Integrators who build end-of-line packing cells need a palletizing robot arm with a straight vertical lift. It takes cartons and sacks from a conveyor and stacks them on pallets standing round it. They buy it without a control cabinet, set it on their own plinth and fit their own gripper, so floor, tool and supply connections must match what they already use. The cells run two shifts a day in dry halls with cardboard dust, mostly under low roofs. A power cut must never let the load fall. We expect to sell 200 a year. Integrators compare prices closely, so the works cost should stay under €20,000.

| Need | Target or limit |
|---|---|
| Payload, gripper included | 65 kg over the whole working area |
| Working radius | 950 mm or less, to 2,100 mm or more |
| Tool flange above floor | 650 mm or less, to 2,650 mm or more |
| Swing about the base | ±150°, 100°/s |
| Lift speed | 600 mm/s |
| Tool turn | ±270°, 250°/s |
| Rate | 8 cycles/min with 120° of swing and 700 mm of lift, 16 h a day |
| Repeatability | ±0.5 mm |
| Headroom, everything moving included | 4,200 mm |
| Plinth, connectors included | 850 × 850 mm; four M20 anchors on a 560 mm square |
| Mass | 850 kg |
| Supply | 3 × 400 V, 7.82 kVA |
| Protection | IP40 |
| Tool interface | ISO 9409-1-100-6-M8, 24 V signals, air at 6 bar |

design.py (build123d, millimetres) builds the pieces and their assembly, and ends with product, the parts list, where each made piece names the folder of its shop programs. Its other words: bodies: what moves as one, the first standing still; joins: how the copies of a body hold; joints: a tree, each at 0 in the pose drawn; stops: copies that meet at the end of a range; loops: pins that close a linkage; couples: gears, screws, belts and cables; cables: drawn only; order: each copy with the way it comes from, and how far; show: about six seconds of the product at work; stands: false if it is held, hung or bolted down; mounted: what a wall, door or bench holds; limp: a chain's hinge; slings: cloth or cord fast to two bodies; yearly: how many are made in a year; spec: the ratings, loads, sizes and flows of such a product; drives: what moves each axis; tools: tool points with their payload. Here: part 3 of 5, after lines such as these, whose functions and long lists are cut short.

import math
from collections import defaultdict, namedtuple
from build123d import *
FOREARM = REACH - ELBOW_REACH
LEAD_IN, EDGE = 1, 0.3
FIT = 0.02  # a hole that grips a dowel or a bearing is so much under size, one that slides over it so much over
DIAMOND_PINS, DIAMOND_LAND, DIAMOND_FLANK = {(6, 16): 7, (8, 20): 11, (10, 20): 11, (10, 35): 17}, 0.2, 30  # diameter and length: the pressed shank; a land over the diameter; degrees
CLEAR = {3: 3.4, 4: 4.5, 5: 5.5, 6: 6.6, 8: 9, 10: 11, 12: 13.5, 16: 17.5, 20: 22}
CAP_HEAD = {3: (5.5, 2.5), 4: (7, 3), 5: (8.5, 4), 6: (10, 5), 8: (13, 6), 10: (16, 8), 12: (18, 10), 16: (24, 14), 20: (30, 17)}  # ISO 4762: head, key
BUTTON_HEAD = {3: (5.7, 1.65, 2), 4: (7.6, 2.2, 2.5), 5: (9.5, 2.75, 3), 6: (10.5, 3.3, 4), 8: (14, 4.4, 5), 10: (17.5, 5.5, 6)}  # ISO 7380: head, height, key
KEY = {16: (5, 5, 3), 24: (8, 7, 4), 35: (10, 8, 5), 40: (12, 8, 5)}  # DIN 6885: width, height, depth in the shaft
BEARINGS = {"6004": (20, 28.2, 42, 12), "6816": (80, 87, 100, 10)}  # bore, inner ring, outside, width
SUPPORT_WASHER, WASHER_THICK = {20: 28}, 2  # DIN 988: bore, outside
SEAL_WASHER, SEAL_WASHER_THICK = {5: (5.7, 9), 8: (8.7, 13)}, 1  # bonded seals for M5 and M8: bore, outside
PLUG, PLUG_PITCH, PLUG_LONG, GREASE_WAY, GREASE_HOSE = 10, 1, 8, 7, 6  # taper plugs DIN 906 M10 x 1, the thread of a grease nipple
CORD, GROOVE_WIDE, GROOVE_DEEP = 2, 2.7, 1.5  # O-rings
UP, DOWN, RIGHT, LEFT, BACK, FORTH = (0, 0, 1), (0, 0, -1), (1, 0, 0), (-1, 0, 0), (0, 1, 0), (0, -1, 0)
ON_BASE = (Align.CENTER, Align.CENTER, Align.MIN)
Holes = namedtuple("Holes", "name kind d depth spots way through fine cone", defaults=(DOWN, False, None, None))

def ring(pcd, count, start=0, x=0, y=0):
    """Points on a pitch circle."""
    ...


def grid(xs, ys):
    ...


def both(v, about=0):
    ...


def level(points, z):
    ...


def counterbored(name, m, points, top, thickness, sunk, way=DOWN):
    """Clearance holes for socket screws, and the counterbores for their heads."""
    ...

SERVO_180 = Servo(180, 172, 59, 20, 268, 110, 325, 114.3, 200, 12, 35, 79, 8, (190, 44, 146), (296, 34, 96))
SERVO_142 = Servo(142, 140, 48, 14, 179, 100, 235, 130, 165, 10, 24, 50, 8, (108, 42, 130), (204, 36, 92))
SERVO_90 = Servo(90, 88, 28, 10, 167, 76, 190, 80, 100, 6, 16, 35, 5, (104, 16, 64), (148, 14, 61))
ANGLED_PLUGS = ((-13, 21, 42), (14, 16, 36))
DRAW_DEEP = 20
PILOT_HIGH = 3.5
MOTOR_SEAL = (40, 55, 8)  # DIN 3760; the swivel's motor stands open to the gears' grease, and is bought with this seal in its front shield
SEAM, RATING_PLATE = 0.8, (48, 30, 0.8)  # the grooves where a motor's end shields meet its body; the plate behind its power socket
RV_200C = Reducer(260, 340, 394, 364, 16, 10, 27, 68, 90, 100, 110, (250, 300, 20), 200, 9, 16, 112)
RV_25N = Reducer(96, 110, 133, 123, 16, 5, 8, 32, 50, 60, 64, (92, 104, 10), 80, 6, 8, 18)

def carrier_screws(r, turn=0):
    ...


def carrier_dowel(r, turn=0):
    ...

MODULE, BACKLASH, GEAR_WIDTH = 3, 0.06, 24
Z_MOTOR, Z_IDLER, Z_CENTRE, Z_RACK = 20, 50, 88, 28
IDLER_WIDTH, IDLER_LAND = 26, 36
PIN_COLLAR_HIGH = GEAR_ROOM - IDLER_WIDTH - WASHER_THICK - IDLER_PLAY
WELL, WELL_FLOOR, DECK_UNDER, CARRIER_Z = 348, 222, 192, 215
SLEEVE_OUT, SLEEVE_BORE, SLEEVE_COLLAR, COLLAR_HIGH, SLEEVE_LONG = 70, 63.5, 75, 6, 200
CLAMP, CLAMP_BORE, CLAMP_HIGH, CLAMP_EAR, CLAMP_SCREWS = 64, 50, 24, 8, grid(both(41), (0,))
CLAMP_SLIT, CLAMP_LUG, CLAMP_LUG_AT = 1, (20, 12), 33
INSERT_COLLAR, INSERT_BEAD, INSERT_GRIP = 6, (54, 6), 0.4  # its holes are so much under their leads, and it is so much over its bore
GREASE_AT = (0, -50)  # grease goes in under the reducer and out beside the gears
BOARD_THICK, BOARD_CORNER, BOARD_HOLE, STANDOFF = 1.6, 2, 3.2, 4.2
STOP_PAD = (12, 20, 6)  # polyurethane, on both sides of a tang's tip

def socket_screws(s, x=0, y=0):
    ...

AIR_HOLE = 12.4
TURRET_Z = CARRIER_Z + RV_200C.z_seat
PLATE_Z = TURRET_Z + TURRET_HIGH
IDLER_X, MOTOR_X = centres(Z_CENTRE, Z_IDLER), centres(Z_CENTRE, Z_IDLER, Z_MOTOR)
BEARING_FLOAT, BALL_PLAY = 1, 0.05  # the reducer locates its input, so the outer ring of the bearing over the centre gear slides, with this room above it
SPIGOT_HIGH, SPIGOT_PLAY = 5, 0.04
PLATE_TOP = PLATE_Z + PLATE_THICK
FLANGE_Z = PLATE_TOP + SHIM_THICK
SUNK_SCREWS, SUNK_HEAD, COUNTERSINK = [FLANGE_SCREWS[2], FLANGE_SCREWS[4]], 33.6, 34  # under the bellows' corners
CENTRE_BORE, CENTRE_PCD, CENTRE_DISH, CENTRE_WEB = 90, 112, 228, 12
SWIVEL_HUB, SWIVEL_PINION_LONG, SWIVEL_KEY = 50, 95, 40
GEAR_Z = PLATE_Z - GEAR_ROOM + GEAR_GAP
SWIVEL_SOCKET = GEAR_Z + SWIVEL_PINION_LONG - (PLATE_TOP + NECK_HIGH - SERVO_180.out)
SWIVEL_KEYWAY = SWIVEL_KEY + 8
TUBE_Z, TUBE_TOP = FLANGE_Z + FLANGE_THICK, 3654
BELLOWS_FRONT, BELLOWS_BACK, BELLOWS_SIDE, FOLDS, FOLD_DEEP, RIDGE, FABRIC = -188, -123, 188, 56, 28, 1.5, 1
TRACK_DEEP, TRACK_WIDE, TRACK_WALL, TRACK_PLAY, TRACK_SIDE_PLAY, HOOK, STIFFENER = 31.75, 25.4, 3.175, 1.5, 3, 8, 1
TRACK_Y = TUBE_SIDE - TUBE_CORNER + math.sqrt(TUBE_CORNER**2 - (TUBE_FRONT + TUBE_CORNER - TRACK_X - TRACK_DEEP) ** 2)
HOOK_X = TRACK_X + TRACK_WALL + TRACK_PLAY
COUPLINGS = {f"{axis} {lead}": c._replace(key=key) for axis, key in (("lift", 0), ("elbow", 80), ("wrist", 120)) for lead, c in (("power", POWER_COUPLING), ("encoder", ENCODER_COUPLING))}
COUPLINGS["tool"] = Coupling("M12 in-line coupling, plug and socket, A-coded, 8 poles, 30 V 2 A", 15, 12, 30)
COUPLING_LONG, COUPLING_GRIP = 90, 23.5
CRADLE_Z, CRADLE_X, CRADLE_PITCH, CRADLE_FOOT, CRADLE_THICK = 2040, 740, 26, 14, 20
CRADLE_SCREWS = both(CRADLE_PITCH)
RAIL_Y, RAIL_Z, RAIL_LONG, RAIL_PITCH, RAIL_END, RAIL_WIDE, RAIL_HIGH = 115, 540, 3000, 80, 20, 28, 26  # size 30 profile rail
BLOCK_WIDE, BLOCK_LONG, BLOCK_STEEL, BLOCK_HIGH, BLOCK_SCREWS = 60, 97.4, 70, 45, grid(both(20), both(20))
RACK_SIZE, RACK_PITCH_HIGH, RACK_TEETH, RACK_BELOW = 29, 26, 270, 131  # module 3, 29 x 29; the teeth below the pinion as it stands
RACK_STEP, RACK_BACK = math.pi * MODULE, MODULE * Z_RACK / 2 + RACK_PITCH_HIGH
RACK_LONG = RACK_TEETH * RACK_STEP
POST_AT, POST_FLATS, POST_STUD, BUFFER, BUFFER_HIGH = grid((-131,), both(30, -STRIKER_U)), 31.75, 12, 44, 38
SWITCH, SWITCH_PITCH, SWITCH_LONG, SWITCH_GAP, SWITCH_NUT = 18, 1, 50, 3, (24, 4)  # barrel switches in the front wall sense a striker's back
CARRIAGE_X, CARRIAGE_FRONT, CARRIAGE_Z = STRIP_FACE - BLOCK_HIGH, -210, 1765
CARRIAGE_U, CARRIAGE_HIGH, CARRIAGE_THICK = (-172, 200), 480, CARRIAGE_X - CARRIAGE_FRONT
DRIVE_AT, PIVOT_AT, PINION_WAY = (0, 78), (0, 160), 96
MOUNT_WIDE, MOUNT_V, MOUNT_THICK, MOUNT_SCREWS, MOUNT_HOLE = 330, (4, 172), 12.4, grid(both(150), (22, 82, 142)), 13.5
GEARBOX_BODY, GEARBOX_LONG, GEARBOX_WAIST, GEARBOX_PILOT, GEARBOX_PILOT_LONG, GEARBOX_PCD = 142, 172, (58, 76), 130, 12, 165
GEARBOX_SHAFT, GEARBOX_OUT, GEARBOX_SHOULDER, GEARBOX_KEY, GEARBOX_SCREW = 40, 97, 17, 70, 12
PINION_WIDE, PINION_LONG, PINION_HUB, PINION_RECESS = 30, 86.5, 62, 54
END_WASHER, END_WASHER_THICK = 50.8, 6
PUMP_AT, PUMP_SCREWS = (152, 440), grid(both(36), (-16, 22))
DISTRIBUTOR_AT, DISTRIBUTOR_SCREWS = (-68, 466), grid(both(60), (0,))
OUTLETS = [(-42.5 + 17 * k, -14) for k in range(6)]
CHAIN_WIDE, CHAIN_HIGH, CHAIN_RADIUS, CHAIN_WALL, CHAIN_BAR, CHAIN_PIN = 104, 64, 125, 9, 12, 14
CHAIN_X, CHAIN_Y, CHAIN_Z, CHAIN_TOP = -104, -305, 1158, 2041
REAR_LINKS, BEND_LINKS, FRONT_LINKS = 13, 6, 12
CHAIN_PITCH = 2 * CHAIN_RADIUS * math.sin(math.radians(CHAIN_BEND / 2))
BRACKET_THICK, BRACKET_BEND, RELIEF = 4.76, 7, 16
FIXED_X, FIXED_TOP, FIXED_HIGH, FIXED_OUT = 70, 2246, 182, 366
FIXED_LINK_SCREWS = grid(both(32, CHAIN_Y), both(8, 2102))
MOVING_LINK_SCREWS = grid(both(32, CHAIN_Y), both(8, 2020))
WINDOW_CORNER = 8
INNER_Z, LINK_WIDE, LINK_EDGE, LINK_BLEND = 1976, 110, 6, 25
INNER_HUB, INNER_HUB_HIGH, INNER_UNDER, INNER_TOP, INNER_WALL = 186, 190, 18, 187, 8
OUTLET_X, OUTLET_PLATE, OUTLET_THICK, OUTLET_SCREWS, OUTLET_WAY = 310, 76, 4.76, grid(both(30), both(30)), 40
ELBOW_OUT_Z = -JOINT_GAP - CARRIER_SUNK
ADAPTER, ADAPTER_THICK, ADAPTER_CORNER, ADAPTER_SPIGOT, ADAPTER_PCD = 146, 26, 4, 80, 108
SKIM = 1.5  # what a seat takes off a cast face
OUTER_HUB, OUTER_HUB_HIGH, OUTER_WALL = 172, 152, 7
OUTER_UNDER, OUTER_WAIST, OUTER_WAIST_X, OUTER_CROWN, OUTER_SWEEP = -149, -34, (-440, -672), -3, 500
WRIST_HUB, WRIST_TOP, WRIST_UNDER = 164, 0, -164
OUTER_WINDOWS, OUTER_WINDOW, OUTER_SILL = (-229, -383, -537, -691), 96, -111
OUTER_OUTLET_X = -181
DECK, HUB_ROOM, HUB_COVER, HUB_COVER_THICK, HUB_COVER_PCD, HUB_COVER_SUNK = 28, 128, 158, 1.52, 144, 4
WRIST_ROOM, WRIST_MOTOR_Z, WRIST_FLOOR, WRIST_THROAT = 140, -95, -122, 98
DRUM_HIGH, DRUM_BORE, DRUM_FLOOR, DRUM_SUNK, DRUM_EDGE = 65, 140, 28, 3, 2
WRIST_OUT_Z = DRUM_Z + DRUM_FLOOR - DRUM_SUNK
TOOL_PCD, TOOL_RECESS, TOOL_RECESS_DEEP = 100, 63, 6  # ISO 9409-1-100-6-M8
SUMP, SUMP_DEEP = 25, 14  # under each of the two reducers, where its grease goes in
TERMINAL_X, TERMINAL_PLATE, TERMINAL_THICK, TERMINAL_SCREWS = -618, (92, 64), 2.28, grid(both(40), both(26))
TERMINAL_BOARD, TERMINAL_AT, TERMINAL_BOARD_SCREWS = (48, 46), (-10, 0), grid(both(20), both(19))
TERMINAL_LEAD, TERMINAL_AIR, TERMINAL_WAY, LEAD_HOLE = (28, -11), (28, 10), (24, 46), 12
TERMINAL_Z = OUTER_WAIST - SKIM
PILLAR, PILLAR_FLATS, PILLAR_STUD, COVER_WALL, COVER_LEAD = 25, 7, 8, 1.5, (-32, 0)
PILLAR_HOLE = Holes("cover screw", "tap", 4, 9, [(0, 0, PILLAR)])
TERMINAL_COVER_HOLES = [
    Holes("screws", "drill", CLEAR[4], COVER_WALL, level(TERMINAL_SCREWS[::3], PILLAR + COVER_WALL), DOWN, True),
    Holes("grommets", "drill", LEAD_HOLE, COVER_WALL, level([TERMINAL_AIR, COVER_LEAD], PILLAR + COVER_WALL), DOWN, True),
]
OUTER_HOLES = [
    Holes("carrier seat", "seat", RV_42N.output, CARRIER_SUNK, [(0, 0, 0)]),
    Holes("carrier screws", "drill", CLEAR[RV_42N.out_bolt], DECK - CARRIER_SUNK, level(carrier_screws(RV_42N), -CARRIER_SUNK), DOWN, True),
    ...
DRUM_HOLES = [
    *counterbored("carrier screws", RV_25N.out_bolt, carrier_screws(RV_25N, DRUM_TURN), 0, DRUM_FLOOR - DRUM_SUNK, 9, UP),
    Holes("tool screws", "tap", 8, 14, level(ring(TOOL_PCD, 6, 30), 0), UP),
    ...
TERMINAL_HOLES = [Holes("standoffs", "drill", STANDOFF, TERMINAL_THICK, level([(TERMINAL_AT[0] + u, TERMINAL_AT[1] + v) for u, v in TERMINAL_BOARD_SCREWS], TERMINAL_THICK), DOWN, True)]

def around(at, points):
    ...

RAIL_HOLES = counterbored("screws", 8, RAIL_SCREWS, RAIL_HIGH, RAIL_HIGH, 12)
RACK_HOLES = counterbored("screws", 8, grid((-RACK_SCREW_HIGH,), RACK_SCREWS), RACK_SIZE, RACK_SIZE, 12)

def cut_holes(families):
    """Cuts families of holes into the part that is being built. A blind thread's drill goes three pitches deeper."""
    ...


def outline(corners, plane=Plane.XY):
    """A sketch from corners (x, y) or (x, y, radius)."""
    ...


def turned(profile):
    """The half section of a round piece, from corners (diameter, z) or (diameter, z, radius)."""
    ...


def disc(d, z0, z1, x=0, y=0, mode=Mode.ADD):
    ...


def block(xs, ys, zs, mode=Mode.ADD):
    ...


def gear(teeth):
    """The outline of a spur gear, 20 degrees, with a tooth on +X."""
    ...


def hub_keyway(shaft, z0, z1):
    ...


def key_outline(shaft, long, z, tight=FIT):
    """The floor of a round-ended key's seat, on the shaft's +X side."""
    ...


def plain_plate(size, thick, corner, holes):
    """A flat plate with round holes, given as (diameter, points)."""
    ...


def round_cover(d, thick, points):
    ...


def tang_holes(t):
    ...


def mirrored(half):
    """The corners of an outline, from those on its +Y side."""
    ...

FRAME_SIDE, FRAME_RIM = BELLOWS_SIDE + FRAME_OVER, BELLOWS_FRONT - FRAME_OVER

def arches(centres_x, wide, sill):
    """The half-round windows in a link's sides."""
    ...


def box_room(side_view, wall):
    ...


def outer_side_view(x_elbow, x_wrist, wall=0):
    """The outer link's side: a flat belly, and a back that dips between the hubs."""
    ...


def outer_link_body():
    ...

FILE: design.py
def outer_link_rooms(reach=LINK_WIDE):
    """Its three cores: the box with its windows and the motor room, the room under the elbow's deck, the wrist's grease room."""
    with BuildPart() as box:
        add(box_room(outer_side_view(-OUTER_HUB / 2 + 4, WRIST_HUB / 2 - 2 - FOREARM, OUTER_WALL + 1), OUTER_WALL))
        extrude(arches(OUTER_WINDOWS, OUTER_WINDOW, OUTER_SILL), amount=reach, both=True)
        disc(WRIST_ROOM - 6, WRIST_MOTOR_Z + 3, WRIST_TOP + 40, -FOREARM)
        with BuildSketch(Plane.YZ.offset(-FOREARM)):
            with Locations((0, WRIST_MOTOR_Z + 38)):
                RectangleRounded(60, 64, 10)
        extrude(amount=WRIST_HUB / 2 + 10)
    with BuildPart() as elbow:
        revolve(turned([(0, -DECK), (HUB_ROOM, -DECK, 6), (HUB_ROOM, -OUTER_HUB_HIGH - 90), (0, -OUTER_HUB_HIGH - 90)]), Axis.Z)
    with BuildPart() as wrist:
        revolve(turned([(0, WRIST_FLOOR), (WRIST_THROAT, WRIST_FLOOR, 5), (WRIST_THROAT, WRIST_UNDER - 60), (0, WRIST_UNDER - 60)]), Axis.Z)
    return box.part, elbow.part, Pos(-FOREARM, 0) * wrist.part


def make_outer_link():
    with BuildPart() as link:
        add(outer_link_body())
        for room in outer_link_rooms():
            add(room, mode=Mode.SUBTRACT)
        block(both(OUTLET_PLATE / 2 + 2, OUTER_OUTLET_X), both(LINK_WIDE), (WRIST_UNDER, OUTER_UNDER + SKIM), Mode.SUBTRACT)
        block(both(TERMINAL_PLATE[0] / 2 + 1, TERMINAL_X), both(LINK_WIDE), (TERMINAL_Z, 0), Mode.SUBTRACT)
        with BuildSketch(Plane.XY.offset(TERMINAL_Z)):
            with Locations((TERMINAL_X + TERMINAL_LEAD[0], 0)):
                SlotOverall(*TERMINAL_WAY[::-1], rotation=90)
        extrude(amount=-OUTER_WALL - 2, mode=Mode.SUBTRACT)
        cut_holes(OUTER_HOLES)
    return link.part


def make_hub_cover():
    return round_cover(HUB_COVER, HUB_COVER_THICK, ring(HUB_COVER_PCD, 4, 45))


def make_terminal_plate():
    with BuildPart() as plate:
        add(plain_plate(TERMINAL_PLATE, TERMINAL_THICK, 4, [(CLEAR[4], TERMINAL_SCREWS), (LEAD_HOLE, [TERMINAL_LEAD]), (AIR_HOLE, [TERMINAL_AIR])]))
        cut_holes(TERMINAL_HOLES)
    return plate.part


def make_terminal_board():
    return plain_plate(TERMINAL_BOARD, BOARD_THICK, BOARD_CORNER, [(BOARD_HOLE, TERMINAL_BOARD_SCREWS)])


DRUM_INSIDE = [(DRUM_BORE + 2, DRUM_HIGH), (DRUM_BORE, DRUM_HIGH - 1), (DRUM_BORE, DRUM_FLOOR), (RV_25N.output + 2 * LEAD_IN, DRUM_FLOOR), (RV_25N.output, DRUM_FLOOR - LEAD_IN), (RV_25N.output, DRUM_FLOOR - DRUM_SUNK)]
DRUM_RECESS = [(TOOL_RECESS + 2 * LEAD_IN, 0), (TOOL_RECESS, LEAD_IN), (TOOL_RECESS, TOOL_RECESS_DEEP)]
DRUM_SUMP_Z = DRUM_FLOOR - DRUM_SUNK - SUMP_DEEP


def make_drum():
    with BuildPart() as drum:
        revolve(turned([(WRIST_HUB - 2 * DRUM_EDGE, 0), (WRIST_HUB, DRUM_EDGE), (WRIST_HUB, DRUM_HIGH - 1), (WRIST_HUB - 2, DRUM_HIGH), *DRUM_INSIDE,
                        (SUMP, DRUM_FLOOR - DRUM_SUNK), (SUMP, DRUM_SUMP_Z), (0, DRUM_SUMP_Z), (0, TOOL_RECESS_DEEP), *DRUM_RECESS[::-1]]), Axis.Z)
        cut_holes(DRUM_HOLES)
    return drum.part


# ================================================================ bought parts, to their catalogue sizes
def revolved(profile):
    with BuildPart() as part:
        revolve(turned(profile), Axis.Z)
    return part.part


def hexagon(flats, z0, z1, mode=Mode.ADD):
    with BuildSketch(Plane.XY.offset(z0)) as sketch:
        RegularPolygon(flats / 2, 6, major_radius=False)
    extrude(sketch.sketch, amount=z1 - z0, mode=mode)


def shank(m, long):
    edge = min(0.6, 0.12 * m)
    return [(0, -long), (m - 2 * edge, -long), (m, edge - long), (m, 0)]


def make_cap_screw(m, long):
    head, key = CAP_HEAD[m]
    with BuildPart() as screw:
        revolve(turned([*shank(m, long), (head, 0), (head, 0.9 * m), (head - 0.18 * m, m), (0, m)]), Axis.Z)
        hexagon(key, 0.45 * m, m, Mode.SUBTRACT)
    return screw.part


def make_button_screw(m, long):
    head, high, key = BUTTON_HEAD[m]
    with BuildPart() as screw:
        revolve(turned([*shank(m, long), (head, 0), (head, 0.15 * high), (0.9 * head, 0.4 * high), (0.68 * head, 0.75 * high), (0.42 * head, high), (0, high)]), Axis.Z)
        hexagon(key, 0.4 * high, high, Mode.SUBTRACT)
    return screw.part


def make_set_screw(m, long):
    with BuildPart() as screw:
        revolve(turned([*shank(m, long), (0, 0)]), Axis.Z)
        hexagon(m / 2, -0.4 * m, 0, Mode.SUBTRACT)
    return screw.part


def make_sunk_screw(m, long):
    with BuildPart() as screw:
        revolve(turned([*shank(m, long)[:-1], (m, (m - SUNK_HEAD) / 2), (SUNK_HEAD, 0), (0, 0)]), Axis.Z)
        hexagon(10, -5.5, 0, Mode.SUBTRACT)
    return screw.part


def make_dowel(d, long):
    edge = d / 10
    return revolved([(0, 0), (d - 2 * edge, 0), (d, edge), (d, long - edge), (d - 2 * edge, long), (0, long)])


def make_diamond_pin(d, long):
    """A round shank, and a head that is relieved toward +X and -X and bears on two lands."""
    pressed, head, edge, land = DIAMOND_PINS[d, long], d - FIT, d / 10, DIAMOND_LAND * d
    waist = land / 2 + d / 2 * math.tan(math.radians(DIAMOND_FLANK))
    with BuildPart() as pin:
        revolve(turned([(0, 0), (d - 2 * edge, 0), (d, edge), (d, pressed), (head, pressed), (head, long - edge), (head - 2 * edge, long), (0, long)]), Axis.Z)
        with BuildSketch(Plane.XY.offset(pressed)):
            with PolarLocations(0, 2):
                Polygon((land / 2, d / 2), (waist, 0), (land / 2, -d / 2), (d, -d / 2), (d, d / 2), align=None)
        extrude(amount=long - pressed, mode=Mode.SUBTRACT)
    return pin.part


def make_ring(bore, outside, high):
    return revolved([(bore, 0), (outside, 0), (outside, high), (bore, high)])


def make_support_washer(bore):
    return make_ring(bore + 0.1, SUPPORT_WASHER[bore], WASHER_THICK)


def make_inner_ring(name):
    bore, inner, _, wide = BEARINGS[name]
    return make_ring(bore, inner, wide)


def make_outer_ring(name):
    _, inner, outside, wide = BEARINGS[name]
    return revolved([(inner + 0.1, 0), (outside - 0.6, 0), (outside, 0.3), (outside, wide - 0.3), (outside - 0.6, wide), (inner + 0.1, wide)])


def make_floating_inner_ring(name):
    """With its row of balls, which is drawn as a collar."""
    with BuildPart() as inner:
        add(make_inner_ring(name))
        add(ball_row(name))
    return inner.part


def make_floating_outer_ring(name):
    """Only the balls in its raceway locate it along the axis."""
    with BuildPart() as outer:
        add(make_outer_ring(name))
        add(ball_row(name, BALL_PLAY), mode=Mode.SUBTRACT)
    return outer.part


def ball_row(name, play=0):
    bore, inner, outside, wide = BEARINGS[name]
    crown, (low, high) = (bore + outside + wide) / 2 + 2 * play, both(wide / 4 + play, wide / 2)
    return revolved([(inner, low), (crown, low), (crown, high), (inner, high)])


def make_o_ring(bore):
    with BuildPart() as seal:
        Torus((bore + CORD) / 2, CORD / 2)
    return seal.part


def make_lip_seal(bore, outside, wide):
    """As fitted: the oversize of its rim and the grip of its lip are left off."""
    return revolved([(bore + 2, 0), (outside - 1, 0), (outside, 0.5), (outside, wide), (outside - 4, wide), (outside - 4, 2.5), (bore + 5, 2.5), (bore + 5, wide - 1), (bore + 2, wide - 1), (bore, wide - 3), (bore + 2, 2)])


def make_key(shaft, long):
    """It lies as in its shaft, about z = 0."""
    with BuildPart() as key:
        extrude(key_outline(shaft, long, 0, 0), amount=KEY[shaft][1])
    return key.part


def make_nut(m, flats, high):
    with BuildPart() as nut:
        hexagon(flats, 0, high)
        disc(m, 0, high, mode=Mode.SUBTRACT)
    return nut.part


def make_stop_pad():
    with BuildPart() as pad:
        Box(*STOP_PAD, align=ON_BASE)
    return pad.part


def servo_rooms(s):
    """Inside a servo: the stator's diameter, the rotor's, the journal's, and where stator and brake begin and end."""
    return round(0.85 * s.body), round(0.5 * s.body), s.shaft + 6, (s.flange + 6, round(0.68 * s.long)), (round(0.72 * s.long), s.long - 6)


def make_servo_case(s):
    """Flange on z = 0, sockets toward +X."""
    stator, _, journal, winding, brake = servo_rooms(s)
    with BuildPart() as case:
        with BuildSketch():
            RectangleRounded(s.frame, s.frame, s.frame / 16)
        extrude(amount=s.flange)
        with BuildSketch(Plane.XY.offset(s.flange)) as body:
            Rectangle(s.body, s.body)
            with GridLocations(2 * s.notch + s.body, 2 * s.notch + s.body, 2, 2):
                RectangleRounded(s.body, s.body, s.bolt * 0.8, mode=Mode.SUBTRACT)
            chamfer([v for v in body.vertices() if max(abs(v.X), abs(v.Y)) > s.body / 2 - 0.1], 2)
        extrude(amount=s.long - s.flange)
        for z in (s.flange + s.bolt, s.long - 1.5 * s.bolt):
            with BuildSketch(Plane.XY.offset(z)):
                Rectangle(s.frame + 2, s.frame + 2)
                Rectangle(s.body - 2 * SEAM, s.body - 2 * SEAM, mode=Mode.SUBTRACT)
            extrude(amount=SEAM, mode=Mode.SUBTRACT)
        tie, tie_at = 0.8 * s.bolt, (s.body / 2 - 0.8 * s.bolt, s.notch - 0.8 * s.bolt)
        for x, y in grid(both(tie_at[0]), both(tie_at[1])) + grid(both(tie_at[1]), both(tie_at[0])):
            disc(tie, s.long, s.long + tie / 2, x, y)
        revolve(turned([(0, s.long), (s.cap, s.long), (s.cap, s.length - 12), (s.cap - 12, s.length - 11), (s.cap - 14, s.length), (0, s.length)]), Axis.Z)
        revolve(turned([(0, 0), (0, -PILOT_HIGH), (s.pilot - 1, -PILOT_HIGH), (s.pilot - SPIGOT_PLAY, 0.5 - PILOT_HIGH), (s.pilot - SPIGOT_PLAY, 0)]), Axis.Z)
        if s is SERVO_90:
            for (z, d, end), (y, plug, long) in zip((s.power, s.signal), ANGLED_PLUGS):
                block((s.body / 2 - 1, end), both(d / 2, y), both(d / 2, z))
                disc(plug, z - d / 2 - long, z - d / 2, end - d / 2, y)
        else:
            wide, high, thick = RATING_PLATE
            behind = s.power[0] + s.power[1] / 2 + 2
            block(both(thick, s.body / 2), both(wide / 2), (behind, behind + high))
            for (z, d, end), start in ((s.power, s.body / 2 - 1), (s.signal, s.cap / 2 - 6)):
                with Locations(Plane((start, 0, z), z_dir=RIGHT).location):
                    Box(d + 2, d + 2, (end - start) / 3, align=ON_BASE)
                    Cylinder(d / 2, end - start, align=ON_BASE)
        disc(journal + 0.1, -PILOT_HIGH, winding[0], mode=Mode.SUBTRACT)
        if s is SERVO_180:
            disc(MOTOR_SEAL[1], -PILOT_HIGH, MOTOR_SEAL[2] - PILOT_HIGH, mode=Mode.SUBTRACT)
        disc(stator, winding[0], brake[1], mode=Mode.SUBTRACT)
        disc(s.shaft + 0.1, brake[1], s.long, mode=Mode.SUBTRACT)
        disc(s.cap - 22, s.long, s.length - 4, mode=Mode.SUBTRACT)
        cut_holes([Holes("screws", "drill", CLEAR[s.bolt], s.flange, level(ring(s.pcd, 4, 45), 0), UP, True)])
    return case.part


def make_servo_stator(s):
    stator, rotor, _, (z0, z1), _ = servo_rooms(s)
    return revolved([(rotor + 10, z0 + 2), (stator - 8, z0 + 2, 3), (stator - 8, z0 + 14), (stator, z0 + 14), (stator, z1 - 14), (stator - 8, z1 - 14), (stator - 8, z1, 3), (rotor + 10, z1),
                     (rotor + 10, z1 - 14), (rotor + 1.5, z1 - 14), (rotor + 1.5, z0 + 14), (rotor + 10, z0 + 14)])


def servo_key(s):
    """The length of a servo's key, and the height of its middle."""
    long = {35: SWIVEL_KEY, 24: 36, 16: 22}[s.shaft]
    return long, -s.out + long / 2 + (SWIVEL_SOCKET - SWIVEL_KEYWAY + 2 if s is SERVO_180 else 3)


def make_servo_rotor(s):
    _, rotor, journal, (z0, z1), brake = servo_rooms(s)
    with BuildPart() as shaft:
        revolve(turned([(0, -s.out), (s.shaft - 2, -s.out), (s.shaft, 1 - s.out), (s.shaft, -PILOT_HIGH), (journal, -PILOT_HIGH), (journal, z0 + 0.05), (journal + 8, z0 + 0.05), (journal + 8, z0 + 14), (rotor, z0 + 14),
                        (rotor, z1 - 14), (journal, z1 - 14), (journal, brake[1] - 0.05), (s.shaft, brake[1] - 0.05), (s.shaft, s.long), (8, s.long), (8, s.long + 12), (0, s.long + 12)]), Axis.Z)
        if s is SERVO_180:
            with BuildSketch(Plane.XY.offset(-PILOT_HIGH)):
                Circle(journal)
                Circle(MOTOR_SEAL[0] / 2, mode=Mode.SUBTRACT)
            extrude(amount=MOTOR_SEAL[2], mode=Mode.SUBTRACT)
        extrude(key_outline(s.shaft, *servo_key(s)), amount=s.shaft, mode=Mode.SUBTRACT)
        disc(s.draw, -s.out, DRAW_DEEP - s.out, mode=Mode.SUBTRACT)
    return shaft.part


def make_servo_brake(s):
    stator, _, journal, _, (z0, z1) = servo_rooms(s)
    return revolved([(journal + 1, z0), (stator - 12, z0), (stator - 12, z0 + 8), (stator, z0 + 8), (stator, z1), (journal + 1, z1)])


def make_servo_encoder(s):
    return revolved([(9, s.long + 2), (s.shaft + 2, s.long + 2), (s.shaft + 2, s.long), (s.cap - 22, s.long), (s.cap - 22, s.long + 6), (44, s.long + 6), (44, s.long + 17), (9, s.long + 17)])


def make_reducer_case(r):
    bore, outside, wide = r.bearing
    pins, groove = (bore + outside) / 2, r.z_seat + 3
    with BuildPart() as case:
        revolve(turned([(outside, r.z_case), (r.body, r.z_case), (r.body, r.z_flange), (r.flange - 2, r.z_flange), (r.flange, r.z_flange + 1), (r.flange, r.z_seat), (r.body - SPIGOT_PLAY, r.z_seat),
                        (r.body - SPIGOT_PLAY, groove), (r.body - 2 * GROOVE_DEEP, groove), (r.body - 2 * GROOVE_DEEP, groove + GROOVE_WIDE), (r.body - SPIGOT_PLAY, groove + GROOVE_WIDE),
                        (r.body - SPIGOT_PLAY, r.z_top - 1), (r.body - 2, r.z_top), (outside, r.z_top), (outside, r.z_top - wide), (pins, r.z_top - wide), (pins, r.z_case + wide), (outside, r.z_case + wide)]), Axis.Z)
        cut_holes(reducer_holes(r)[0])
    return case.part


def reducer_holes(r):
    """The holes of a reducer's case, and those of its carrier."""
    flange, seats = level(ring(r.pcd, r.count, 180 / r.count), r.z_flange), carrier_screws(r)
    dowel = Holes("dowel", "ream", {16: 10, 10: 8, 8: 6}[r.out_bolt] + FIT, 12, level(carrier_dowel(r), 0), UP)
    if r is RV_200C:
        return ([Holes("screws", "tap", r.bolt, r.z_seat - r.z_flange, flange, UP, True)],
                [*counterbored("screws", r.out_bolt, seats, r.height, r.height, 20), dowel, Holes("grease way", "drill", 8, 14, level([GREASE_AT], 0), UP, True)])
    return [Holes("screws", "drill", CLEAR[r.bolt], r.z_seat - r.z_flange, flange, UP, True)], [Holes("screws", "tap", r.out_bolt, 2 * r.out_bolt + 2, level(seats, 0), UP), dowel]


def make_reducer_bearing(r):
    return make_ring(*r.bearing)


def make_reducer_carrier(r):
    """The small ones are open in the middle. The hollow one carries its input in a ball bearing, drawn as a collar."""
    seat, low, high = r.bearing[0] - 0.1, r.z_case - 0.05, r.z_top + 0.05
    middle = [(r.bore, 0)]
    if r is RV_200C:
        way, groove = SLEEVE_OUT + 0.1, SLEEVE_OUT + 2 * GROOVE_DEEP
        middle = [(r.bore, 40), (r.bore + 10, 40), (r.bore + 10, 30), (r.bore, 30), (r.bore, 14), (way, 14), (way, 5 + GROOVE_WIDE), (groove, 5 + GROOVE_WIDE), (groove, 5), (way, 5), (way, 0)]
    with BuildPart() as carrier:
        revolve(turned([(r.output - 2, 0), (r.output - SPIGOT_PLAY, 1), (r.output - SPIGOT_PLAY, low), (seat, low), (seat, high), (r.output, high), (r.output, r.height), (r.bore, r.height), *middle]), Axis.Z)
        cut_holes(reducer_holes(r)[1])
    return carrier.part


INPUT_END, INPUT_TOP, INPUT_SHOULDER = 16, GEAR_Z - CARRIER_Z, PLATE_Z - CARRIER_Z
INPUT_HOLES = Holes("screws", "tap", 8, 15, level(ring(CENTRE_PCD, 6), INPUT_TOP), DOWN, True)


def make_hollow_input():
    way, stem, journal, top = SLEEVE_OUT + 3, RV_200C.bore - 0.1, BEARINGS["6816"][0] + FIT / 2, INPUT_SHOULDER + BEARINGS["6816"][3]
    with BuildPart() as shaft:
        revolve(turned([(way, INPUT_END), (stem, INPUT_END), (stem, 30.05), (stem + 8, 30.05), (stem + 8, 39.95), (stem, 39.95), (stem, RV_200C.height + 2), (98, RV_200C.height + 2),
                        (98, INPUT_TOP - 15), (130, INPUT_TOP - 15), (130, INPUT_TOP), (CENTRE_BORE - SPIGOT_PLAY, INPUT_TOP), (CENTRE_BORE - SPIGOT_PLAY, INPUT_TOP + 9), (journal + 6, INPUT_TOP + 11),
                        (journal + 6, INPUT_SHOULDER), (journal, INPUT_SHOULDER), (journal, top - 1), (journal - 2, top), (way, top)]), Axis.Z)
        cut_holes([INPUT_HOLES])
    return shaft.part


def draw_bolt_holes(s, face):
    """An input gear hangs on its motor's shaft, drawn against the shaft's end by a bolt from below."""
    return counterbored("draw bolt", s.draw, [(0, 0)], INPUT_END, face - s.out - INPUT_END, 1.5 * s.draw, UP)


ELBOW_FACE, WRIST_FACE = INNER_HUB_HIGH + ADAPTER_THICK - ELBOW_OUT_Z, WRIST_MOTOR_Z - WRIST_OUT_Z


def make_keyed_input(r, s, hub, face):
    """A reducer's input gear, bored for the motor whose flange stands at the height face."""
    top, floor = face - 6, face - s.out
    with BuildPart() as shaft:
        revolve(turned([(0, INPUT_END), (r.bore - 1, INPUT_END), (r.bore - 1, floor - 8), (hub, floor - 8), (hub, top - 2), (hub - 2, top), (s.shaft, top), (s.shaft, floor), (0, floor)]), Axis.Z)
        hub_keyway(s.shaft, floor, top)
        cut_holes(draw_bolt_holes(s, face))
    return shaft.part


GEARBOX_HOLES = [
    Holes("output screws", "tap", 10, 22, level(ring(GEARBOX_PCD, 4, 45), 0), UP),
    Holes("motor screws", "tap", SERVO_142.bolt, 22, level(ring(SERVO_142.pcd, 4, 45), GEARBOX_LONG)),
    *[Holes("side holes", "sink", 11, 6, [(side * GEARBOX_BODY / 2, v, w) for v, w in grid(both(46), (12, 40))], (-side, 0, 0)) for side in (-1, 1)],
]


def make_gearbox_case():
    """Its output's flange lies on z = 0."""
    low, pilot = -GEARBOX_PILOT_LONG, GEARBOX_PILOT - SPIGOT_PLAY
    with BuildPart() as case:
        revolve(turned([(0, low), (pilot - 1, low), (pilot, low + 0.5), (pilot, 0), (GEARBOX_BODY - 6, 0), (GEARBOX_BODY - 6, GEARBOX_LONG), (0, GEARBOX_LONG)]), Axis.Z)
        for z0, z1, corner in ((0, GEARBOX_WAIST[0], 4), (GEARBOX_WAIST[1], GEARBOX_LONG, 9)):
            with BuildSketch(Plane.XY.offset(z0)):
                RectangleRounded(GEARBOX_BODY, GEARBOX_BODY, corner)
            extrude(amount=z1 - z0)
        revolve(turned([(0, low), (55.1, low), (55.1, 26), (112, 26), (112, 100), (44.1, 100), (44.1, 108), (56, 108), (56, 116), (44.1, 116), (44.1, GEARBOX_LONG - SPIGOT_HIGH),
                        (SERVO_142.pilot, GEARBOX_LONG - SPIGOT_HIGH), (SERVO_142.pilot, GEARBOX_LONG), (0, GEARBOX_LONG)]), Axis.Z, mode=Mode.SUBTRACT)
        cut_holes(GEARBOX_HOLES)
    return case.part


GEARBOX_KEY_AT = GEARBOX_KEY / 2 + 4 - GEARBOX_OUT
GEARBOX_END_HOLE = Holes("end screw", "tap", GEARBOX_SCREW, 28, [(0, 0, -GEARBOX_OUT)], UP)


def make_gearbox_output():
    with BuildPart() as shaft:
        revolve(turned([(0, -GEARBOX_OUT), (GEARBOX_SHAFT - 2, -GEARBOX_OUT), (GEARBOX_SHAFT, 1 - GEARBOX_OUT), (GEARBOX_SHAFT, -GEARBOX_SHOULDER), (55, -GEARBOX_SHOULDER), (55, 26.05),
                        (110, 26.05), (110, 99.95), (16.2, 99.95), (16.2, 70), (0, 70)]), Axis.Z)
        extrude(key_outline(GEARBOX_SHAFT, GEARBOX_KEY, GEARBOX_KEY_AT), amount=GEARBOX_SHAFT, mode=Mode.SUBTRACT)
        cut_holes([GEARBOX_END_HOLE])
    return shaft.part


def make_gearbox_input():
    top, floor = GEARBOX_LONG - 6, GEARBOX_LONG - SERVO_142.out - 2
    with BuildPart() as shaft:
        revolve(turned([(0, 72), (16, 72), (16, 101), (44, 101), (44, 108.05), (54, 108.05), (54, 115.95), (44, 115.95), (44, top), (SERVO_142.shaft, top), (SERVO_142.shaft, floor), (0, floor)]), Axis.Z)
        hub_keyway(SERVO_142.shaft, floor, top)
    return shaft.part


def make_lift_pinion():
    with BuildPart() as pinion:
        extrude(gear(Z_RACK), amount=PINION_WIDE, dir=UP)
        disc(PINION_HUB, PINION_WIDE, PINION_LONG)
        cut_holes([Holes("bore", "seat", GEARBOX_SHAFT, PINION_LONG, [(0, 0, PINION_LONG)], DOWN, True), Holes("washer seat", "sink", PINION_RECESS, END_WASHER_THICK, [(0, 0, 0)], UP)])
        hub_keyway(GEARBOX_SHAFT, 0, PINION_LONG)
    return pinion.part


def bellows_room(long, inset):
    ridges = [(inset + RIDGE * (1 - k % 2), k * long / FOLDS / 2) for k in range(2 * FOLDS + 1)]
    with BuildPart() as room:
        extrude(outline([*[(BELLOWS_FRONT + d, z) for d, z in ridges], (BELLOWS_BACK, long), (BELLOWS_BACK, 0)], Plane.XZ), amount=FRAME_SIDE, both=True)
        extrude(outline([(BELLOWS_SIDE - d, z) for d, z in ridges] + [(d - BELLOWS_SIDE, z) for d, z in ridges[::-1]], Plane.YZ), amount=FRAME_SIDE, both=True, mode=Mode.INTERSECT)
    return room.part


def stiffener_outline():
    """The plastic frame in a fold, with a notch for the guide in each leg."""
    front, side, inner, notch = BELLOWS_FRONT + FABRIC * 0.6, BELLOWS_SIDE - FABRIC * 0.6, BELLOWS_SIDE - FOLD_DEEP, TRACK_Y + TRACK_WIDE + TRACK_SIDE_PLAY
    return outline(mirrored([(front, side), (HOOK_X + HOOK, side), (HOOK_X + HOOK, inner), (HOOK_X, inner), (HOOK_X, notch), (BELLOWS_BACK, notch), (BELLOWS_BACK, inner), (BELLOWS_FRONT + FOLD_DEEP, inner)]))


def make_bellows(long):
    stiffener = extrude(stiffener_outline(), amount=STIFFENER / 2, both=True)
    with BuildPart() as bellows:
        add(bellows_room(long, 0))
        add(bellows_room(long, FABRIC), mode=Mode.SUBTRACT)
        with Locations(*[(0, 0, (k + 0.5) * long / FOLDS) for k in range(FOLDS)]):
            add(stiffener)
    return bellows.part


def rail_section(play=0):
    half = [(RAIL_WIDE / 2, 0), (RAIL_WIDE / 2, 8), (10, 11), (10, 15), (RAIL_WIDE / 2, 19), (RAIL_WIDE / 2, 23), (11, RAIL_HIGH + play)]
    return outline([(u + play, w) for u, w in half] + [(-u - play, w) for u, w in half[::-1]], Plane.XZ)


def make_rail():
    with BuildPart() as rail:
        extrude(rail_section(), amount=RAIL_LONG, dir=BACK)
        cut_holes(RAIL_HOLES)
    return rail.part


BLOCK_HOLES = Holes("screws", "tap", 8, 11, level(BLOCK_SCREWS, BLOCK_HIGH), DOWN, True)


def make_guide_block():
    with BuildPart() as guide:
        block(both(BLOCK_WIDE / 2), both(BLOCK_STEEL / 2), (6, BLOCK_HIGH))
        block(both(BLOCK_WIDE / 2 - 1), both(BLOCK_LONG / 2), (6, BLOCK_HIGH - 2))
        extrude(rail_section(0.04), amount=BLOCK_LONG, both=True, mode=Mode.SUBTRACT)
        cut_holes([BLOCK_HOLES])
    return guide.part


def make_rack():
    slope, crest = math.tan(math.radians(20)), (RACK_STEP / 2 - BACKLASH) / 2
    root, top = RACK_PITCH_HIGH - 1.25 * MODULE, RACK_PITCH_HIGH + MODULE
    tooth = [(side * (crest - (h - RACK_PITCH_HIGH) * slope), h) for side, h in ((-1, root), (-1, top), (1, top), (1, root))]
    teeth = [(-h, (k + 0.5) * RACK_STEP + v) for k in range(RACK_TEETH) for v, h in tooth]
    with BuildPart() as rack:
        extrude(outline([(0, 0), (-root, 0), *teeth, (-root, RACK_LONG), (0, RACK_LONG)]), amount=RACK_SIZE, dir=UP)
        cut_holes(RACK_HOLES)
    return rack.part


def make_lift_buffer():
    return revolved([*shank(8, 12), (BUFFER, 0), (BUFFER, BUFFER_HIGH, 3), (0, BUFFER_HIGH)])


def make_eye_bolt():
    """M20, its eye in the plane of X. The eye swivels into the line of the sling; it is drawn fast."""
    with BuildPart() as bolt:
        revolve(turned([*shank(20, 30), (40, 0), (40, 6), (24, 13), (0, 13)]), Axis.Z)
        with Locations(Pos(0, 0, 36) * Rot(90, 0, 0)):
            Torus(28, 8)
    return bolt.part


def make_limit_switch():
    """Its sensing face lies on z = 0."""
    return revolved([*shank(SWITCH, SWITCH_LONG), (0, 0)])


def make_grommet(hole):
    return revolved([(hole - 6, -6), (hole - 1, -6), (hole + 0.3, -5), (hole + 0.3, 0), (hole + 8, 0), (hole + 8, 3, 1.5), (hole - 6, 3, 1.5)])


def make_window_grommet(size):
    with BuildPart() as grommet:
        for grown, z, high, mode in ((0.15, 0, -6, Mode.ADD), (4, 0, 3, Mode.ADD), (-3, -6, 9, Mode.SUBTRACT)):
            with BuildSketch(Plane.XY.offset(z)):
                RectangleRounded(size[0] + 2 * grown, size[1] + 2 * grown, WINDOW_CORNER + grown)
            extrude(amount=high, mode=mode)
    return grommet.part


CLAMP_HOLES = Holes("screws", "drill", CLEAR[6], CLAMP_EAR, level(CLAMP_SCREWS, CLAMP_EAR), DOWN, True)


def make_harness_clamp():
    """Two halves, and the two captive M5 screws across their slit; the four are drawn as one."""
    with BuildPart() as clamp:
        with BuildSketch():
            SlotCenterToCenter(2 * CLAMP_SCREWS[1][0], 16)
        extrude(amount=CLAMP_EAR)
        disc(CLAMP, 0, CLAMP_HIGH)
        block(both(CLAMP_LUG[0] / 2), both(CLAMP_LUG_AT + CLAMP_LUG[1] / 2), (0, CLAMP_HIGH))
        block(both(CLAMP_SLIT / 2), both(CLAMP), (0, CLAMP_HIGH), Mode.SUBTRACT)
        with Locations(*[Plane((CLAMP_LUG[0] / 2, y, CLAMP_HIGH / 2), z_dir=RIGHT).location for y in both(CLAMP_LUG_AT)]):
            Cylinder(2.5, CLAMP_LUG[0], align=(Align.CENTER, Align.CENTER, Align.MAX))
            Cylinder(CAP_HEAD[5][0] / 2, 5, align=ON_BASE)
        disc(INSERT_BEAD[0], *both(INSERT_BEAD[1] / 2, CLAMP_HIGH / 2), mode=Mode.SUBTRACT)
        cut_holes([Holes("insert", "seat", CLAMP_BORE, CLAMP_HIGH, [(0, 0, CLAMP_HIGH)], DOWN, True), CLAMP_HOLES])
    return clamp.part


def make_clamp_insert(lanes):
    """About z = 0. The slits through which the leads are laid in are shut, and left off."""
    end, (bead, wide) = CLAMP_HIGH / 2 + INSERT_COLLAR, INSERT_BEAD
    with BuildPart() as insert:
        revolve(turned(mirrored([(0, end), (CLAMP_BORE - 2 * LEAD_IN, end), (CLAMP_BORE + INSERT_GRIP, end - LEAD_IN), (CLAMP_BORE + INSERT_GRIP, wide / 2), (bead, wide / 2)])), Axis.Z)
        for name, lane in lanes.items():
            disc(HARNESS[name] - INSERT_GRIP, -end, end, *lane, mode=Mode.SUBTRACT)
    return insert.part


def make_coupling(lead):
    """A plug in its mate, about z = 0. A groove along its nut shows where its key stands."""
    c = COUPLINGS[lead]
    half = [(HARNESS[lead] + 0.4, COUPLING_LONG / 2), (c.barrel - 4, COUPLING_LONG / 2), (c.barrel, COUPLING_LONG / 2 - 8), (c.barrel, 10), (c.nut, 10)]
    with BuildPart() as coupling:
        revolve(turned(mirrored(half)), Axis.Z)
        with PolarLocations(c.nut / 2, 1, c.key):
            Box(2, 3, 20, mode=Mode.SUBTRACT)
    return coupling.part


CRADLE_HOLES = Holes("screws", "tap", 6, 12, level(grid(CRADLE_SCREWS, (0,)), 0), BACK)


def cradle_ways(leads):
    return 3 * math.ceil(len(leads) / 3)


def cradle_high(leads):
    return CRADLE_FOOT + cradle_ways(leads) // 3 * CRADLE_PITCH


def cradle_lanes(leads):
    return {lead: ((k % 3 - 1) * CRADLE_PITCH, CRADLE_FOOT + (k // 3 + 0.5) * CRADLE_PITCH) for k, lead in enumerate(leads)}


def make_cradle(leads):
    """It stands on y = 0, with a way of the right size for each coupling and for the air hose. Its layers, which latch on each other, are drawn as one."""
    with BuildPart() as cradle:
        with BuildSketch():
            RectangleRounded(3 * CRADLE_PITCH, cradle_high(leads), 2, align=(Align.CENTER, Align.MIN))
            for lead, lane in cradle_lanes(leads).items():
                with Locations(lane):
                    Circle((COUPLINGS[lead].barrel if lead in COUPLINGS else HARNESS[lead] + 1) / 2, mode=Mode.SUBTRACT)
        extrude(amount=CRADLE_THICK / 2, both=True)
        cut_holes([CRADLE_HOLES])
    return cradle.part


def make_cable_outlet():
    return revolved([(28, -9), (36, -9), (36, 0), (50, 0), (50, 4), (57, 4), (57, 45, 3), (28, 45, 3)])


def make_gland():
    with BuildPart() as gland:
        revolve(turned([(28, -11), (36, -11), (36, 0), (38, 0), (38, 58, 4), (28, 58)]), Axis.Z)
        hexagon(42, 0, 9)
        hexagon(42, 24, 48)
        disc(28, 0, 58, mode=Mode.SUBTRACT)
    return gland.part


def socket_holes(s):
    return Holes("screws", "drill", CLEAR[4], 4, level(socket_screws(s), 4), DOWN, True)

def make_socket(s):
    """With a locking lever at each end, swung open."""
    half, side, end = s.long / 2, s.flange[1] / 2, s.flange[0] / 2
    with BuildPart() as socket:
        with BuildSketch():
            RectangleRounded(*s.flange, 3)
        extrude(amount=4)
        with BuildSketch():
            RectangleRounded(s.long, 2 * side - 2, 4)
        extrude(amount=28)
        block(both(s.cut[0] / 2 - 2), both(s.cut[1] / 2 - 2), (-14, 0))
        for way in (-1, 1):
            block((way * (half - 20), way * (end + 13)), both(side + 7), (12, 24))
            block((way * half, way * (end + 3)), both(side + 1), (12, 24), Mode.SUBTRACT)
        block(both(s.cut[0] / 2), both(s.cut[1] / 2 - 1), (18, 28), Mode.SUBTRACT)
        cut_holes([Holes("contacts", "drill", 2.5, 10, level(grid(range(-24, 25, 8), (-10, 0, 10)), 18)), socket_holes(s)])
    return socket.part


UNION_HIGH = 18


def make_grease_union():
    with BuildPart() as union:
        revolve(turned([*shank(PLUG, PLUG_LONG), (PLUG, 2), (11, 2), (11, UNION_HIGH), (0, UNION_HIGH)]), Axis.Z)
        hexagon(12, 2, 9)
        disc(GREASE_HOSE, -PLUG_LONG, UNION_HIGH, mode=Mode.SUBTRACT)
    return union.part


def make_air_fitting():
    """Its collar lies under z = 0, its thread stands up through the sheet."""
    with BuildPart() as fitting:
        disc(12, -14, 14)
        hexagon(14, -5, 0)
        disc(10, 14, 17)
        disc(6, -14, 17, mode=Mode.SUBTRACT)
    return fitting.part


def make_standoff(long):
    return make_ring(3, STANDOFF, long)


def make_pillar():
    """Its stud clamps the terminal plate, and its top takes a screw of the cover."""
    with BuildPart() as pillar:
        revolve(turned([*shank(4, PILLAR_STUD), (0, 0)]), Axis.Z)
        hexagon(PILLAR_FLATS, 0, PILLAR)
        cut_holes([PILLAR_HOLE])
    return pillar.part


def make_terminal_cover():
    """It stands on the terminal plate, open below."""
    wide, deep = TERMINAL_PLATE
    with BuildPart() as cover:
        with BuildSketch():
            RectangleRounded(wide, deep, 4)
        extrude(amount=PILLAR + COVER_WALL)
        with BuildSketch():
            RectangleRounded(wide - 2 * COVER_WALL, deep - 2 * COVER_WALL, 4 - COVER_WALL)
        extrude(amount=PILLAR, mode=Mode.SUBTRACT)
        cut_holes(TERMINAL_COVER_HOLES)
    return cover.part


PUMP_HOLES = Holes("screws", "drill", CLEAR[6], 3, level(PUMP_SCREWS, 3), DOWN, True)
PUMP_TANK = Plane((0, 40, 48), z_dir=BACK).location


def make_pump_body():
    with BuildPart() as body:
        block(both(27), (-28, 26), (0, 84))
        block(both(45), (-28, 40), (0, 3))
        with Locations(PUMP_TANK):
            Cylinder(44, 10, align=(Align.CENTER, Align.CENTER, Align.MAX))
            Cylinder(27, 16, align=(Align.CENTER, Align.CENTER, Align.MAX))
        with Locations(Plane((0, 4, 60), z_dir=RIGHT).location):
            Cylinder(7, 100)
        disc(28, 84, 96)
        cut_holes([PUMP_HOLES])
    return body.part


def make_pump_tank():
    with BuildPart() as tank:
        with Locations(PUMP_TANK):
            Cylinder(42, 156, align=ON_BASE)
            Cylinder(39, 156, align=ON_BASE, mode=Mode.SUBTRACT)
        block(both(45), (40, 204), (0, 3))
        block(both(10), (40, 196), (3, 8))
    return tank.part


def make_pump_cap():
    with BuildPart() as cap:
        with Locations(PUMP_TANK * Pos(0, 0, 156)):
            Cylinder(44, 16, align=ON_BASE)
            Cylinder(14, 24, align=ON_BASE)
    return cap.part


def make_pump_lever():
    with BuildPart() as lever:
        with Locations(Plane((-54, -6, 60), z_dir=BACK).location):
            Box(8, 8, 24, align=ON_BASE)
            Cylinder(3.5, 250, align=ON_BASE)
            with Locations((0, 0, 244)):
                Cone(9, 11, 50, align=ON_BASE)
    return lever.part


DISTRIBUTOR_HOLES = Holes("screws", "drill", CLEAR[6], 4, level(DISTRIBUTOR_SCREWS, 4), DOWN, True)


def make_distributor():
    with BuildPart() as body:
        block(both(68), both(8), (0, 4))
        block(both(64), (76, 90), (0, 24))
        for u, v in OUTLETS:
            block(both(8, u), (2, 76), (2, 24))
            with Locations(Plane((u, v, 14), z_dir=BACK).location):
                Cylinder(5.5, 18, align=ON_BASE)
        block(both(50), (2, 76), (0, 21))
        cut_holes([DISTRIBUTOR_HOLES])
    return body.part


def make_earth_lug():
    with BuildPart() as lug:
        disc(8, 0, 0.8)
        block((0, 14), both(2.5), (0, 0.8))
        with Locations(Plane((9, 0, 2.6), z_dir=RIGHT).location):
            Cylinder(2.6, 10, align=ON_BASE)
        disc(4.3, 0, 0.8, mode=Mode.SUBTRACT)
    return lug.part


def make_chain_link():
    """From its eyes at x = 0 to its pins; +Z is the outside of the bend. Its stops are left off."""
    half, radius, lap = CHAIN_WIDE / 2, CHAIN_HIGH / 2, CHAIN_WALL / 2 + 0.1
    with BuildPart() as cheek_plate:
        with BuildSketch():
            with Locations((0, 0), (CHAIN_PITCH, 0)):
                Circle(radius - 0.2)
            Polygon((0, 0), (15, -radius), (CHAIN_PITCH - 15, -radius), (CHAIN_PITCH, 0), (CHAIN_PITCH - 15, radius), (15, radius), align=None)
        extrude(amount=CHAIN_WALL)
        disc(CHAIN_HIGH + 0.4, 0, lap, mode=Mode.SUBTRACT)
        disc(CHAIN_HIGH + 0.4, CHAIN_WALL - lap, CHAIN_WALL, CHAIN_PITCH, mode=Mode.SUBTRACT)
        disc(CHAIN_PIN + 0.2, 0, CHAIN_WALL, mode=Mode.SUBTRACT)
        disc(CHAIN_PIN, 0, CHAIN_WALL, CHAIN_PITCH)
    with BuildPart() as link:
        add([Plane((0, side * (half - CHAIN_WALL), 0), x_dir=RIGHT, z_dir=(0, side, 0)).location * cheek_plate.part for side in (-1, 1)])
        for side in (-1, 1):
            heights = (side * (radius - 5), side * (radius - 0.5))
            block(both(14 + CHAIN_BAR / 2, CHAIN_PITCH / 2), both(half - CHAIN_WALL - 0.3), heights)
            block(both(12, CHAIN_PITCH / 2), both(half - 2), heights)
            block(both(14 - CHAIN_BAR / 2, CHAIN_PITCH / 2), both(half - CHAIN_WALL - 3), heights, Mode.SUBTRACT)
    return link.part


FIXED_END_Z, MOVING_END_Z = (CHAIN_Z + links * CHAIN_PITCH for links in (REAR_LINKS + 1, FRONT_LINKS))
CHAIN_FOOT = FIXED_X - BRACKET_THICK - CHAIN_X - CHAIN_RADIUS
FIXED_END_HOLES = Holes("screws", "tap", 6, 13, [(FIXED_END_Z - z, y - CHAIN_Y, CHAIN_FOOT) for y, z in FIXED_LINK_SCREWS], DOWN, True)
MOVING_END_HOLES = Holes("screws", "tap", 6, 12, [(z - MOVING_END_Z, y - CHAIN_Y, CHAIN_HIGH / 2) for y, z in MOVING_LINK_SCREWS], DOWN, True)


def make_fixed_chain_end():
    with BuildPart() as end:
        add(make_chain_link())
        split(bisect_by=Plane.YZ.offset(FIXED_END_Z - CHAIN_TOP - 3), keep=Keep.TOP)
        block((-56, 22), both(CHAIN_WIDE / 2 - 4), (CHAIN_FOOT - FIXED_END_HOLES.depth, CHAIN_FOOT))
        cut_holes([FIXED_END_HOLES])
    return end.part


def make_moving_chain_end():
    """A clevis in which the last link swings."""
    half, radius, eye, long = CHAIN_WIDE / 2, CHAIN_HIGH / 2, CHAIN_WALL / 2 - 0.1, CHAIN_TOP - MOVING_END_Z
    with BuildPart() as end:
        with BuildSketch(Plane.XZ.offset(half - eye), Plane.XZ.offset(-half)):
            SlotCenterPoint((CHAIN_PITCH / 2, 0), (0, 0), CHAIN_PIN + 8)
            Circle(CHAIN_PIN / 2 + 0.1, mode=Mode.SUBTRACT)
        extrude(amount=eye)
        block((44, long), both(half), both(radius))
        block((44, long), both(half - CHAIN_WALL), (-radius, radius - MOVING_END_HOLES.depth), Mode.SUBTRACT)
        cut_holes([MOVING_END_HOLES])
    return end.part


# ================================================================ where each copy stands, in the order of assembly
# Socket screws are of class 12.9, button screws 10.9; all go in with medium threadlocker.
# The flat joints round a grease room (carrier faces, turret plate, motor neck, elbow adapter, motor flanges) get liquid sealant, which no join names
# The three grease rooms are filled with semi-fluid reducer grease, NLGI 00, from below, until it comes clean out of the open level plug; the elbow's vent is open meanwhile.
# That leaves 1.1 l of air in the swivel, 0.5 l in the elbow and 0.06 l in the wrist, a sixth of each room or more: 40 K of warming gives 0.33 bar at most, and the lip seals bear 0.5.
# The seals stand above the grease, and go in packed with it.
PLACES, BODIES, JOINS = defaultdict(list), defaultdict(list), []


def copies(piece, body, *places):
    """Sets copies of a piece on a body, and gives their names."""
    first = len(PLACES[piece]) + 1
    PLACES[piece] += places
    names = [f"{piece}-{first + k}" for k in range(len(places))]
    BODIES[body] += names
    return names


def put(names, way=UP, travel=150):
    return {"put": list(names), "from": [round(v, 6) for v in way], "travel": travel}


def group(name, steps, way=UP, travel=150):
    """Builds a group aside, and puts it in."""
    return [{"group": name, "steps": steps}, put(["@" + name], way, travel)]


def first(names):
    return {"put": list(names)}


def joined(how, names, *others):
    JOINS.extend([name, other, how] for name in names for other in others)
    return names


def mouths(frame, holes, lift=0):
    """Places that look out of a family of holes, lifted off their mouths; a counterbore counts from its floor."""
    sunk = holes.depth if holes.kind == "sink" else 0
    return [frame * Plane(p, z_dir=-Vector(holes.way)).location * Pos(0, 0, lift - sunk) for p in holes.spots]


def screws(piece, body, frame, holes, lift=0, way_in=20):
    places = mouths(frame, holes, lift)
    return put(copies(piece, body, *places), Plane(places[0]).z_dir, int(piece.rpartition("x")[2]) + way_in)


def dowels(piece, body, frame, holes, host, depth):
    places = mouths(frame, holes, -depth)
    return put(joined("press", copies(piece, body, *places), *host), Plane(places[0]).z_dir, 40)


def diamond_pin(d, long, body, frame, holes, host, toward=(0, 0, 0)):
    """In the last of the holes, with its relief toward the round fit that it works with."""
    mouth, out = Vector(holes.spots[-1]), -Vector(holes.way)
    line = Vector(toward) - mouth
    place = frame * Plane(mouth, x_dir=line - out * line.dot(out), z_dir=out).location * Pos(0, 0, -DIAMOND_PINS[d, long])
    return put(joined("press", copies(f"Diamond pin {d}x{long}", body, place), *host), Plane(place).z_dir, 40)


def pin_pair(d, long, body, frame, holes, host):
    """A round dowel in the first of two holes, and a diamond pin in the second."""
    return [dowels(f"Dowel {d}x{long}", body, frame, holes._replace(spots=holes.spots[:1]), host, DIAMOND_PINS[d, long]), diamond_pin(d, long, body, frame, holes, host, holes.spots[0])]


def front(x, y, z):
    """A frame that faces the arm: X to the right, Y up, Z forward."""
    return Plane((x, y, z), x_dir=FORTH, z_dir=LEFT).location


def plugs(body, frame, holes):
    """The grease plugs of a housing; their taper seals them flush with its wall."""
    return [screws("Grease plug M10x1", body, frame, h, -0.5, PLUG_LONG + 20) for h in holes if h.name.endswith("plug")]


def earth_point(frame):
    """A ring lug on its own screw, over a toothed washer that bites into bare metal."""
    way = Plane(frame).z_dir
    return [put(copies(piece, "base", frame * Pos(0, 0, z)), way, 30) for piece, z in (("Earth lock washer", 0), ("Earth lug", 0.5), ("Button screw M4x6", 1.3))]


def grommets(hole, body, host, *places):
    """Rubber grommets; the lip that catches behind the wall is taken as a press fit."""
    return put(joined("press", copies(f"Grommet {hole}", body, *places), *host), Plane(places[0]).z_dir, 20)


def stop(piece, t, screw, body, frame):
    """A stop's tang with its two pads, and its screws."""
    tongue, v = copies(piece, body, frame), STOP_PAD[1] / 2 + 2 - t.head[1] / 2 - t.long
    places = [frame * Plane((side * t.tip / 2, v, t.thick / 2), x_dir=UP, z_dir=(side, 0, 0)).location for side in (-1, 1)]
    pads = [put(joined("glue", copies("Stop pad", body, place), *tongue), Plane(place).z_dir, 20) for place in places]
    return [*group(piece.lower(), [first(tongue), *pads], Plane(frame).z_dir, 60), screws(screw, body, frame, tang_holes(t))]


def servo(size, s, body, rotor_body, place, turn=0):
    """A servo motor with its key. Gives its parts (case, stator, brake, encoder, the swivel's seal, rotor) and the steps that build it."""
    parts = [copies(f"{size} motor {part}", body, place)[0] for part in ("case", "stator", "brake", "encoder")] + copies(f"{size} motor rotor", rotor_body, place * Rot(0, 0, turn))
    if s is SERVO_180:
        parts.insert(-1, *copies(f"{size} motor seal", body, place * Pos(0, 0, MOTOR_SEAL[2] - PILOT_HIGH) * Rot(180, 0, 0)))
    long, z = servo_key(s)
    key_place = place * Rot(0, 0, turn) * Pos(0, 0, z)
    key = joined("press", copies("Key {}x{}x{}".format(*KEY[s.shaft][:2], long), rotor_body, key_place), parts[-1])
    return parts, [first(parts), put(key, Plane(key_place).x_dir, 20)]


def reducer(joint, r, case_body, carrier_body, input_body, place):
    """A cycloidal reducer with its O-ring. Gives case, carrier and input, and the steps that build it."""
    case = copies(f"{joint} reducer case", case_body, place)
    bearings = copies(f"{joint} main bearing", case_body, place * Pos(0, 0, r.z_case), place * Pos(0, 0, r.z_top - r.bearing[2]))
    carrier, shaft = copies(f"{joint} reducer carrier", carrier_body, place), copies(f"{joint} reducer input", input_body, place)
    seal = copies(f"{joint} O-ring", case_body, place * Pos(0, 0, r.z_seat + 3 + GROOVE_WIDE / 2))
    return case + carrier + shaft, [first(case + bearings + carrier + shaft), put(seal, UP, 240)]


def draw_bolt(screw, s, body, frame, face):
    """Its head lies in the grease, on a seal washer that closes the way up the input gear to the motor. M8 takes 20 N m and M5 4 N m."""
    seat = draw_bolt_holes(s, face)[1]
    return [put(copies(f"Seal washer M{s.draw}", body, *mouths(frame, seat)), DOWN, 50), screws(screw, body, frame, seat, SEAL_WASHER_THICK, way_in=50)]


def bearing(name, inner_body, outer_body, place):
    return copies(f"Bearing {name} inner ring", inner_body, place) + copies(f"Bearing {name} outer ring", outer_body, place)


def idler(name, body, floor, turn, host):
    """An idler on its pin, standing on the floor of its gear room."""
    way, foot = Plane(floor).z_dir, floor * Pos(0, 0, PIN_COLLAR_HIGH)
    pin = joined("press", copies("Idler pin", body, floor), *host)
    wheel = copies("Idler", name, foot * Rot(0, 0, turn + 180 / Z_IDLER))
    low, high = (bearing("6004", body, name, foot * Pos(0, 0, z)) for z in (0, IDLER_WIDTH - BEARINGS["6004"][3]))
    joined("press", [low[1], high[1]], *wheel)
    between, above = (copies("Support washer 20", body, foot * Pos(0, 0, z)) for z in (BEARINGS["6004"][3], IDLER_WIDTH))
    return wheel[0], [put(pin, way, 40), *group(name, [first(wheel), put(low, -way, 30), put(between, way, 30), put(high, way, 30)], way, 60), put(above, way, 30)]


def board(piece, body, plate, frame, holes, long, centre):
    """A circuit board on four self-clinching standoffs; frame is the far face of their sheet."""
    way = Plane(frame).z_dir
    posts = joined("press", copies(f"Standoff M3x{long}", body, *[frame * Pos(x, y) for x, y in around(centre, holes)]), *plate)
    held = Holes("screws", "drill", BOARD_HOLE, BOARD_THICK, level(around(centre, holes), long + BOARD_THICK))
    return [put(posts, -way, 20), put(copies(piece, body, frame * Pos(*centre, long)), way, 30), screws("Button screw M3x6", body, frame, held)]


def air_fitting(body, frame, thick, piece="Air fitting"):
    way = Plane(frame).z_dir
    return [put(copies(piece, body, frame), -way, 40), put(copies("Air fitting nut", body, frame * Pos(0, 0, thick)), way, 30)]


def outlet(body, face):
    """The cable outlet under a link, with its plate."""
    frame = face * Rot(180, 0, 0)
    return [put(copies("Outlet plate", body, frame), DOWN, 30), screws("Button screw M4x12", body, frame, Holes("screws", "drill", CLEAR[4], OUTLET_THICK, level(OUTLET_SCREWS, OUTLET_THICK))),
            put(copies("Cable outlet", body, frame * Pos(0, 0, OUTLET_THICK)), DOWN, 30)]


GROUND, SWIVEL_OUT = Location(), Pos(0, 0, CARRIER_Z)
ON_TURRET, ON_PLATE, ON_FLANGE, ON_TUBE = (Pos(0, 0, z) for z in (TURRET_Z, PLATE_Z, FLANGE_Z, TUBE_Z))
ON_NECK = Pos(MOTOR_X, 0, PLATE_TOP)
CARRIAGE = front(CARRIAGE_X, 0, CARRIAGE_Z)
CARRIAGE_FACE = CARRIAGE * Pos(0, 0, CARRIAGE_THICK)
GEARBOX = CARRIAGE_FACE * Pos(*DRIVE_AT, MOUNT_THICK)
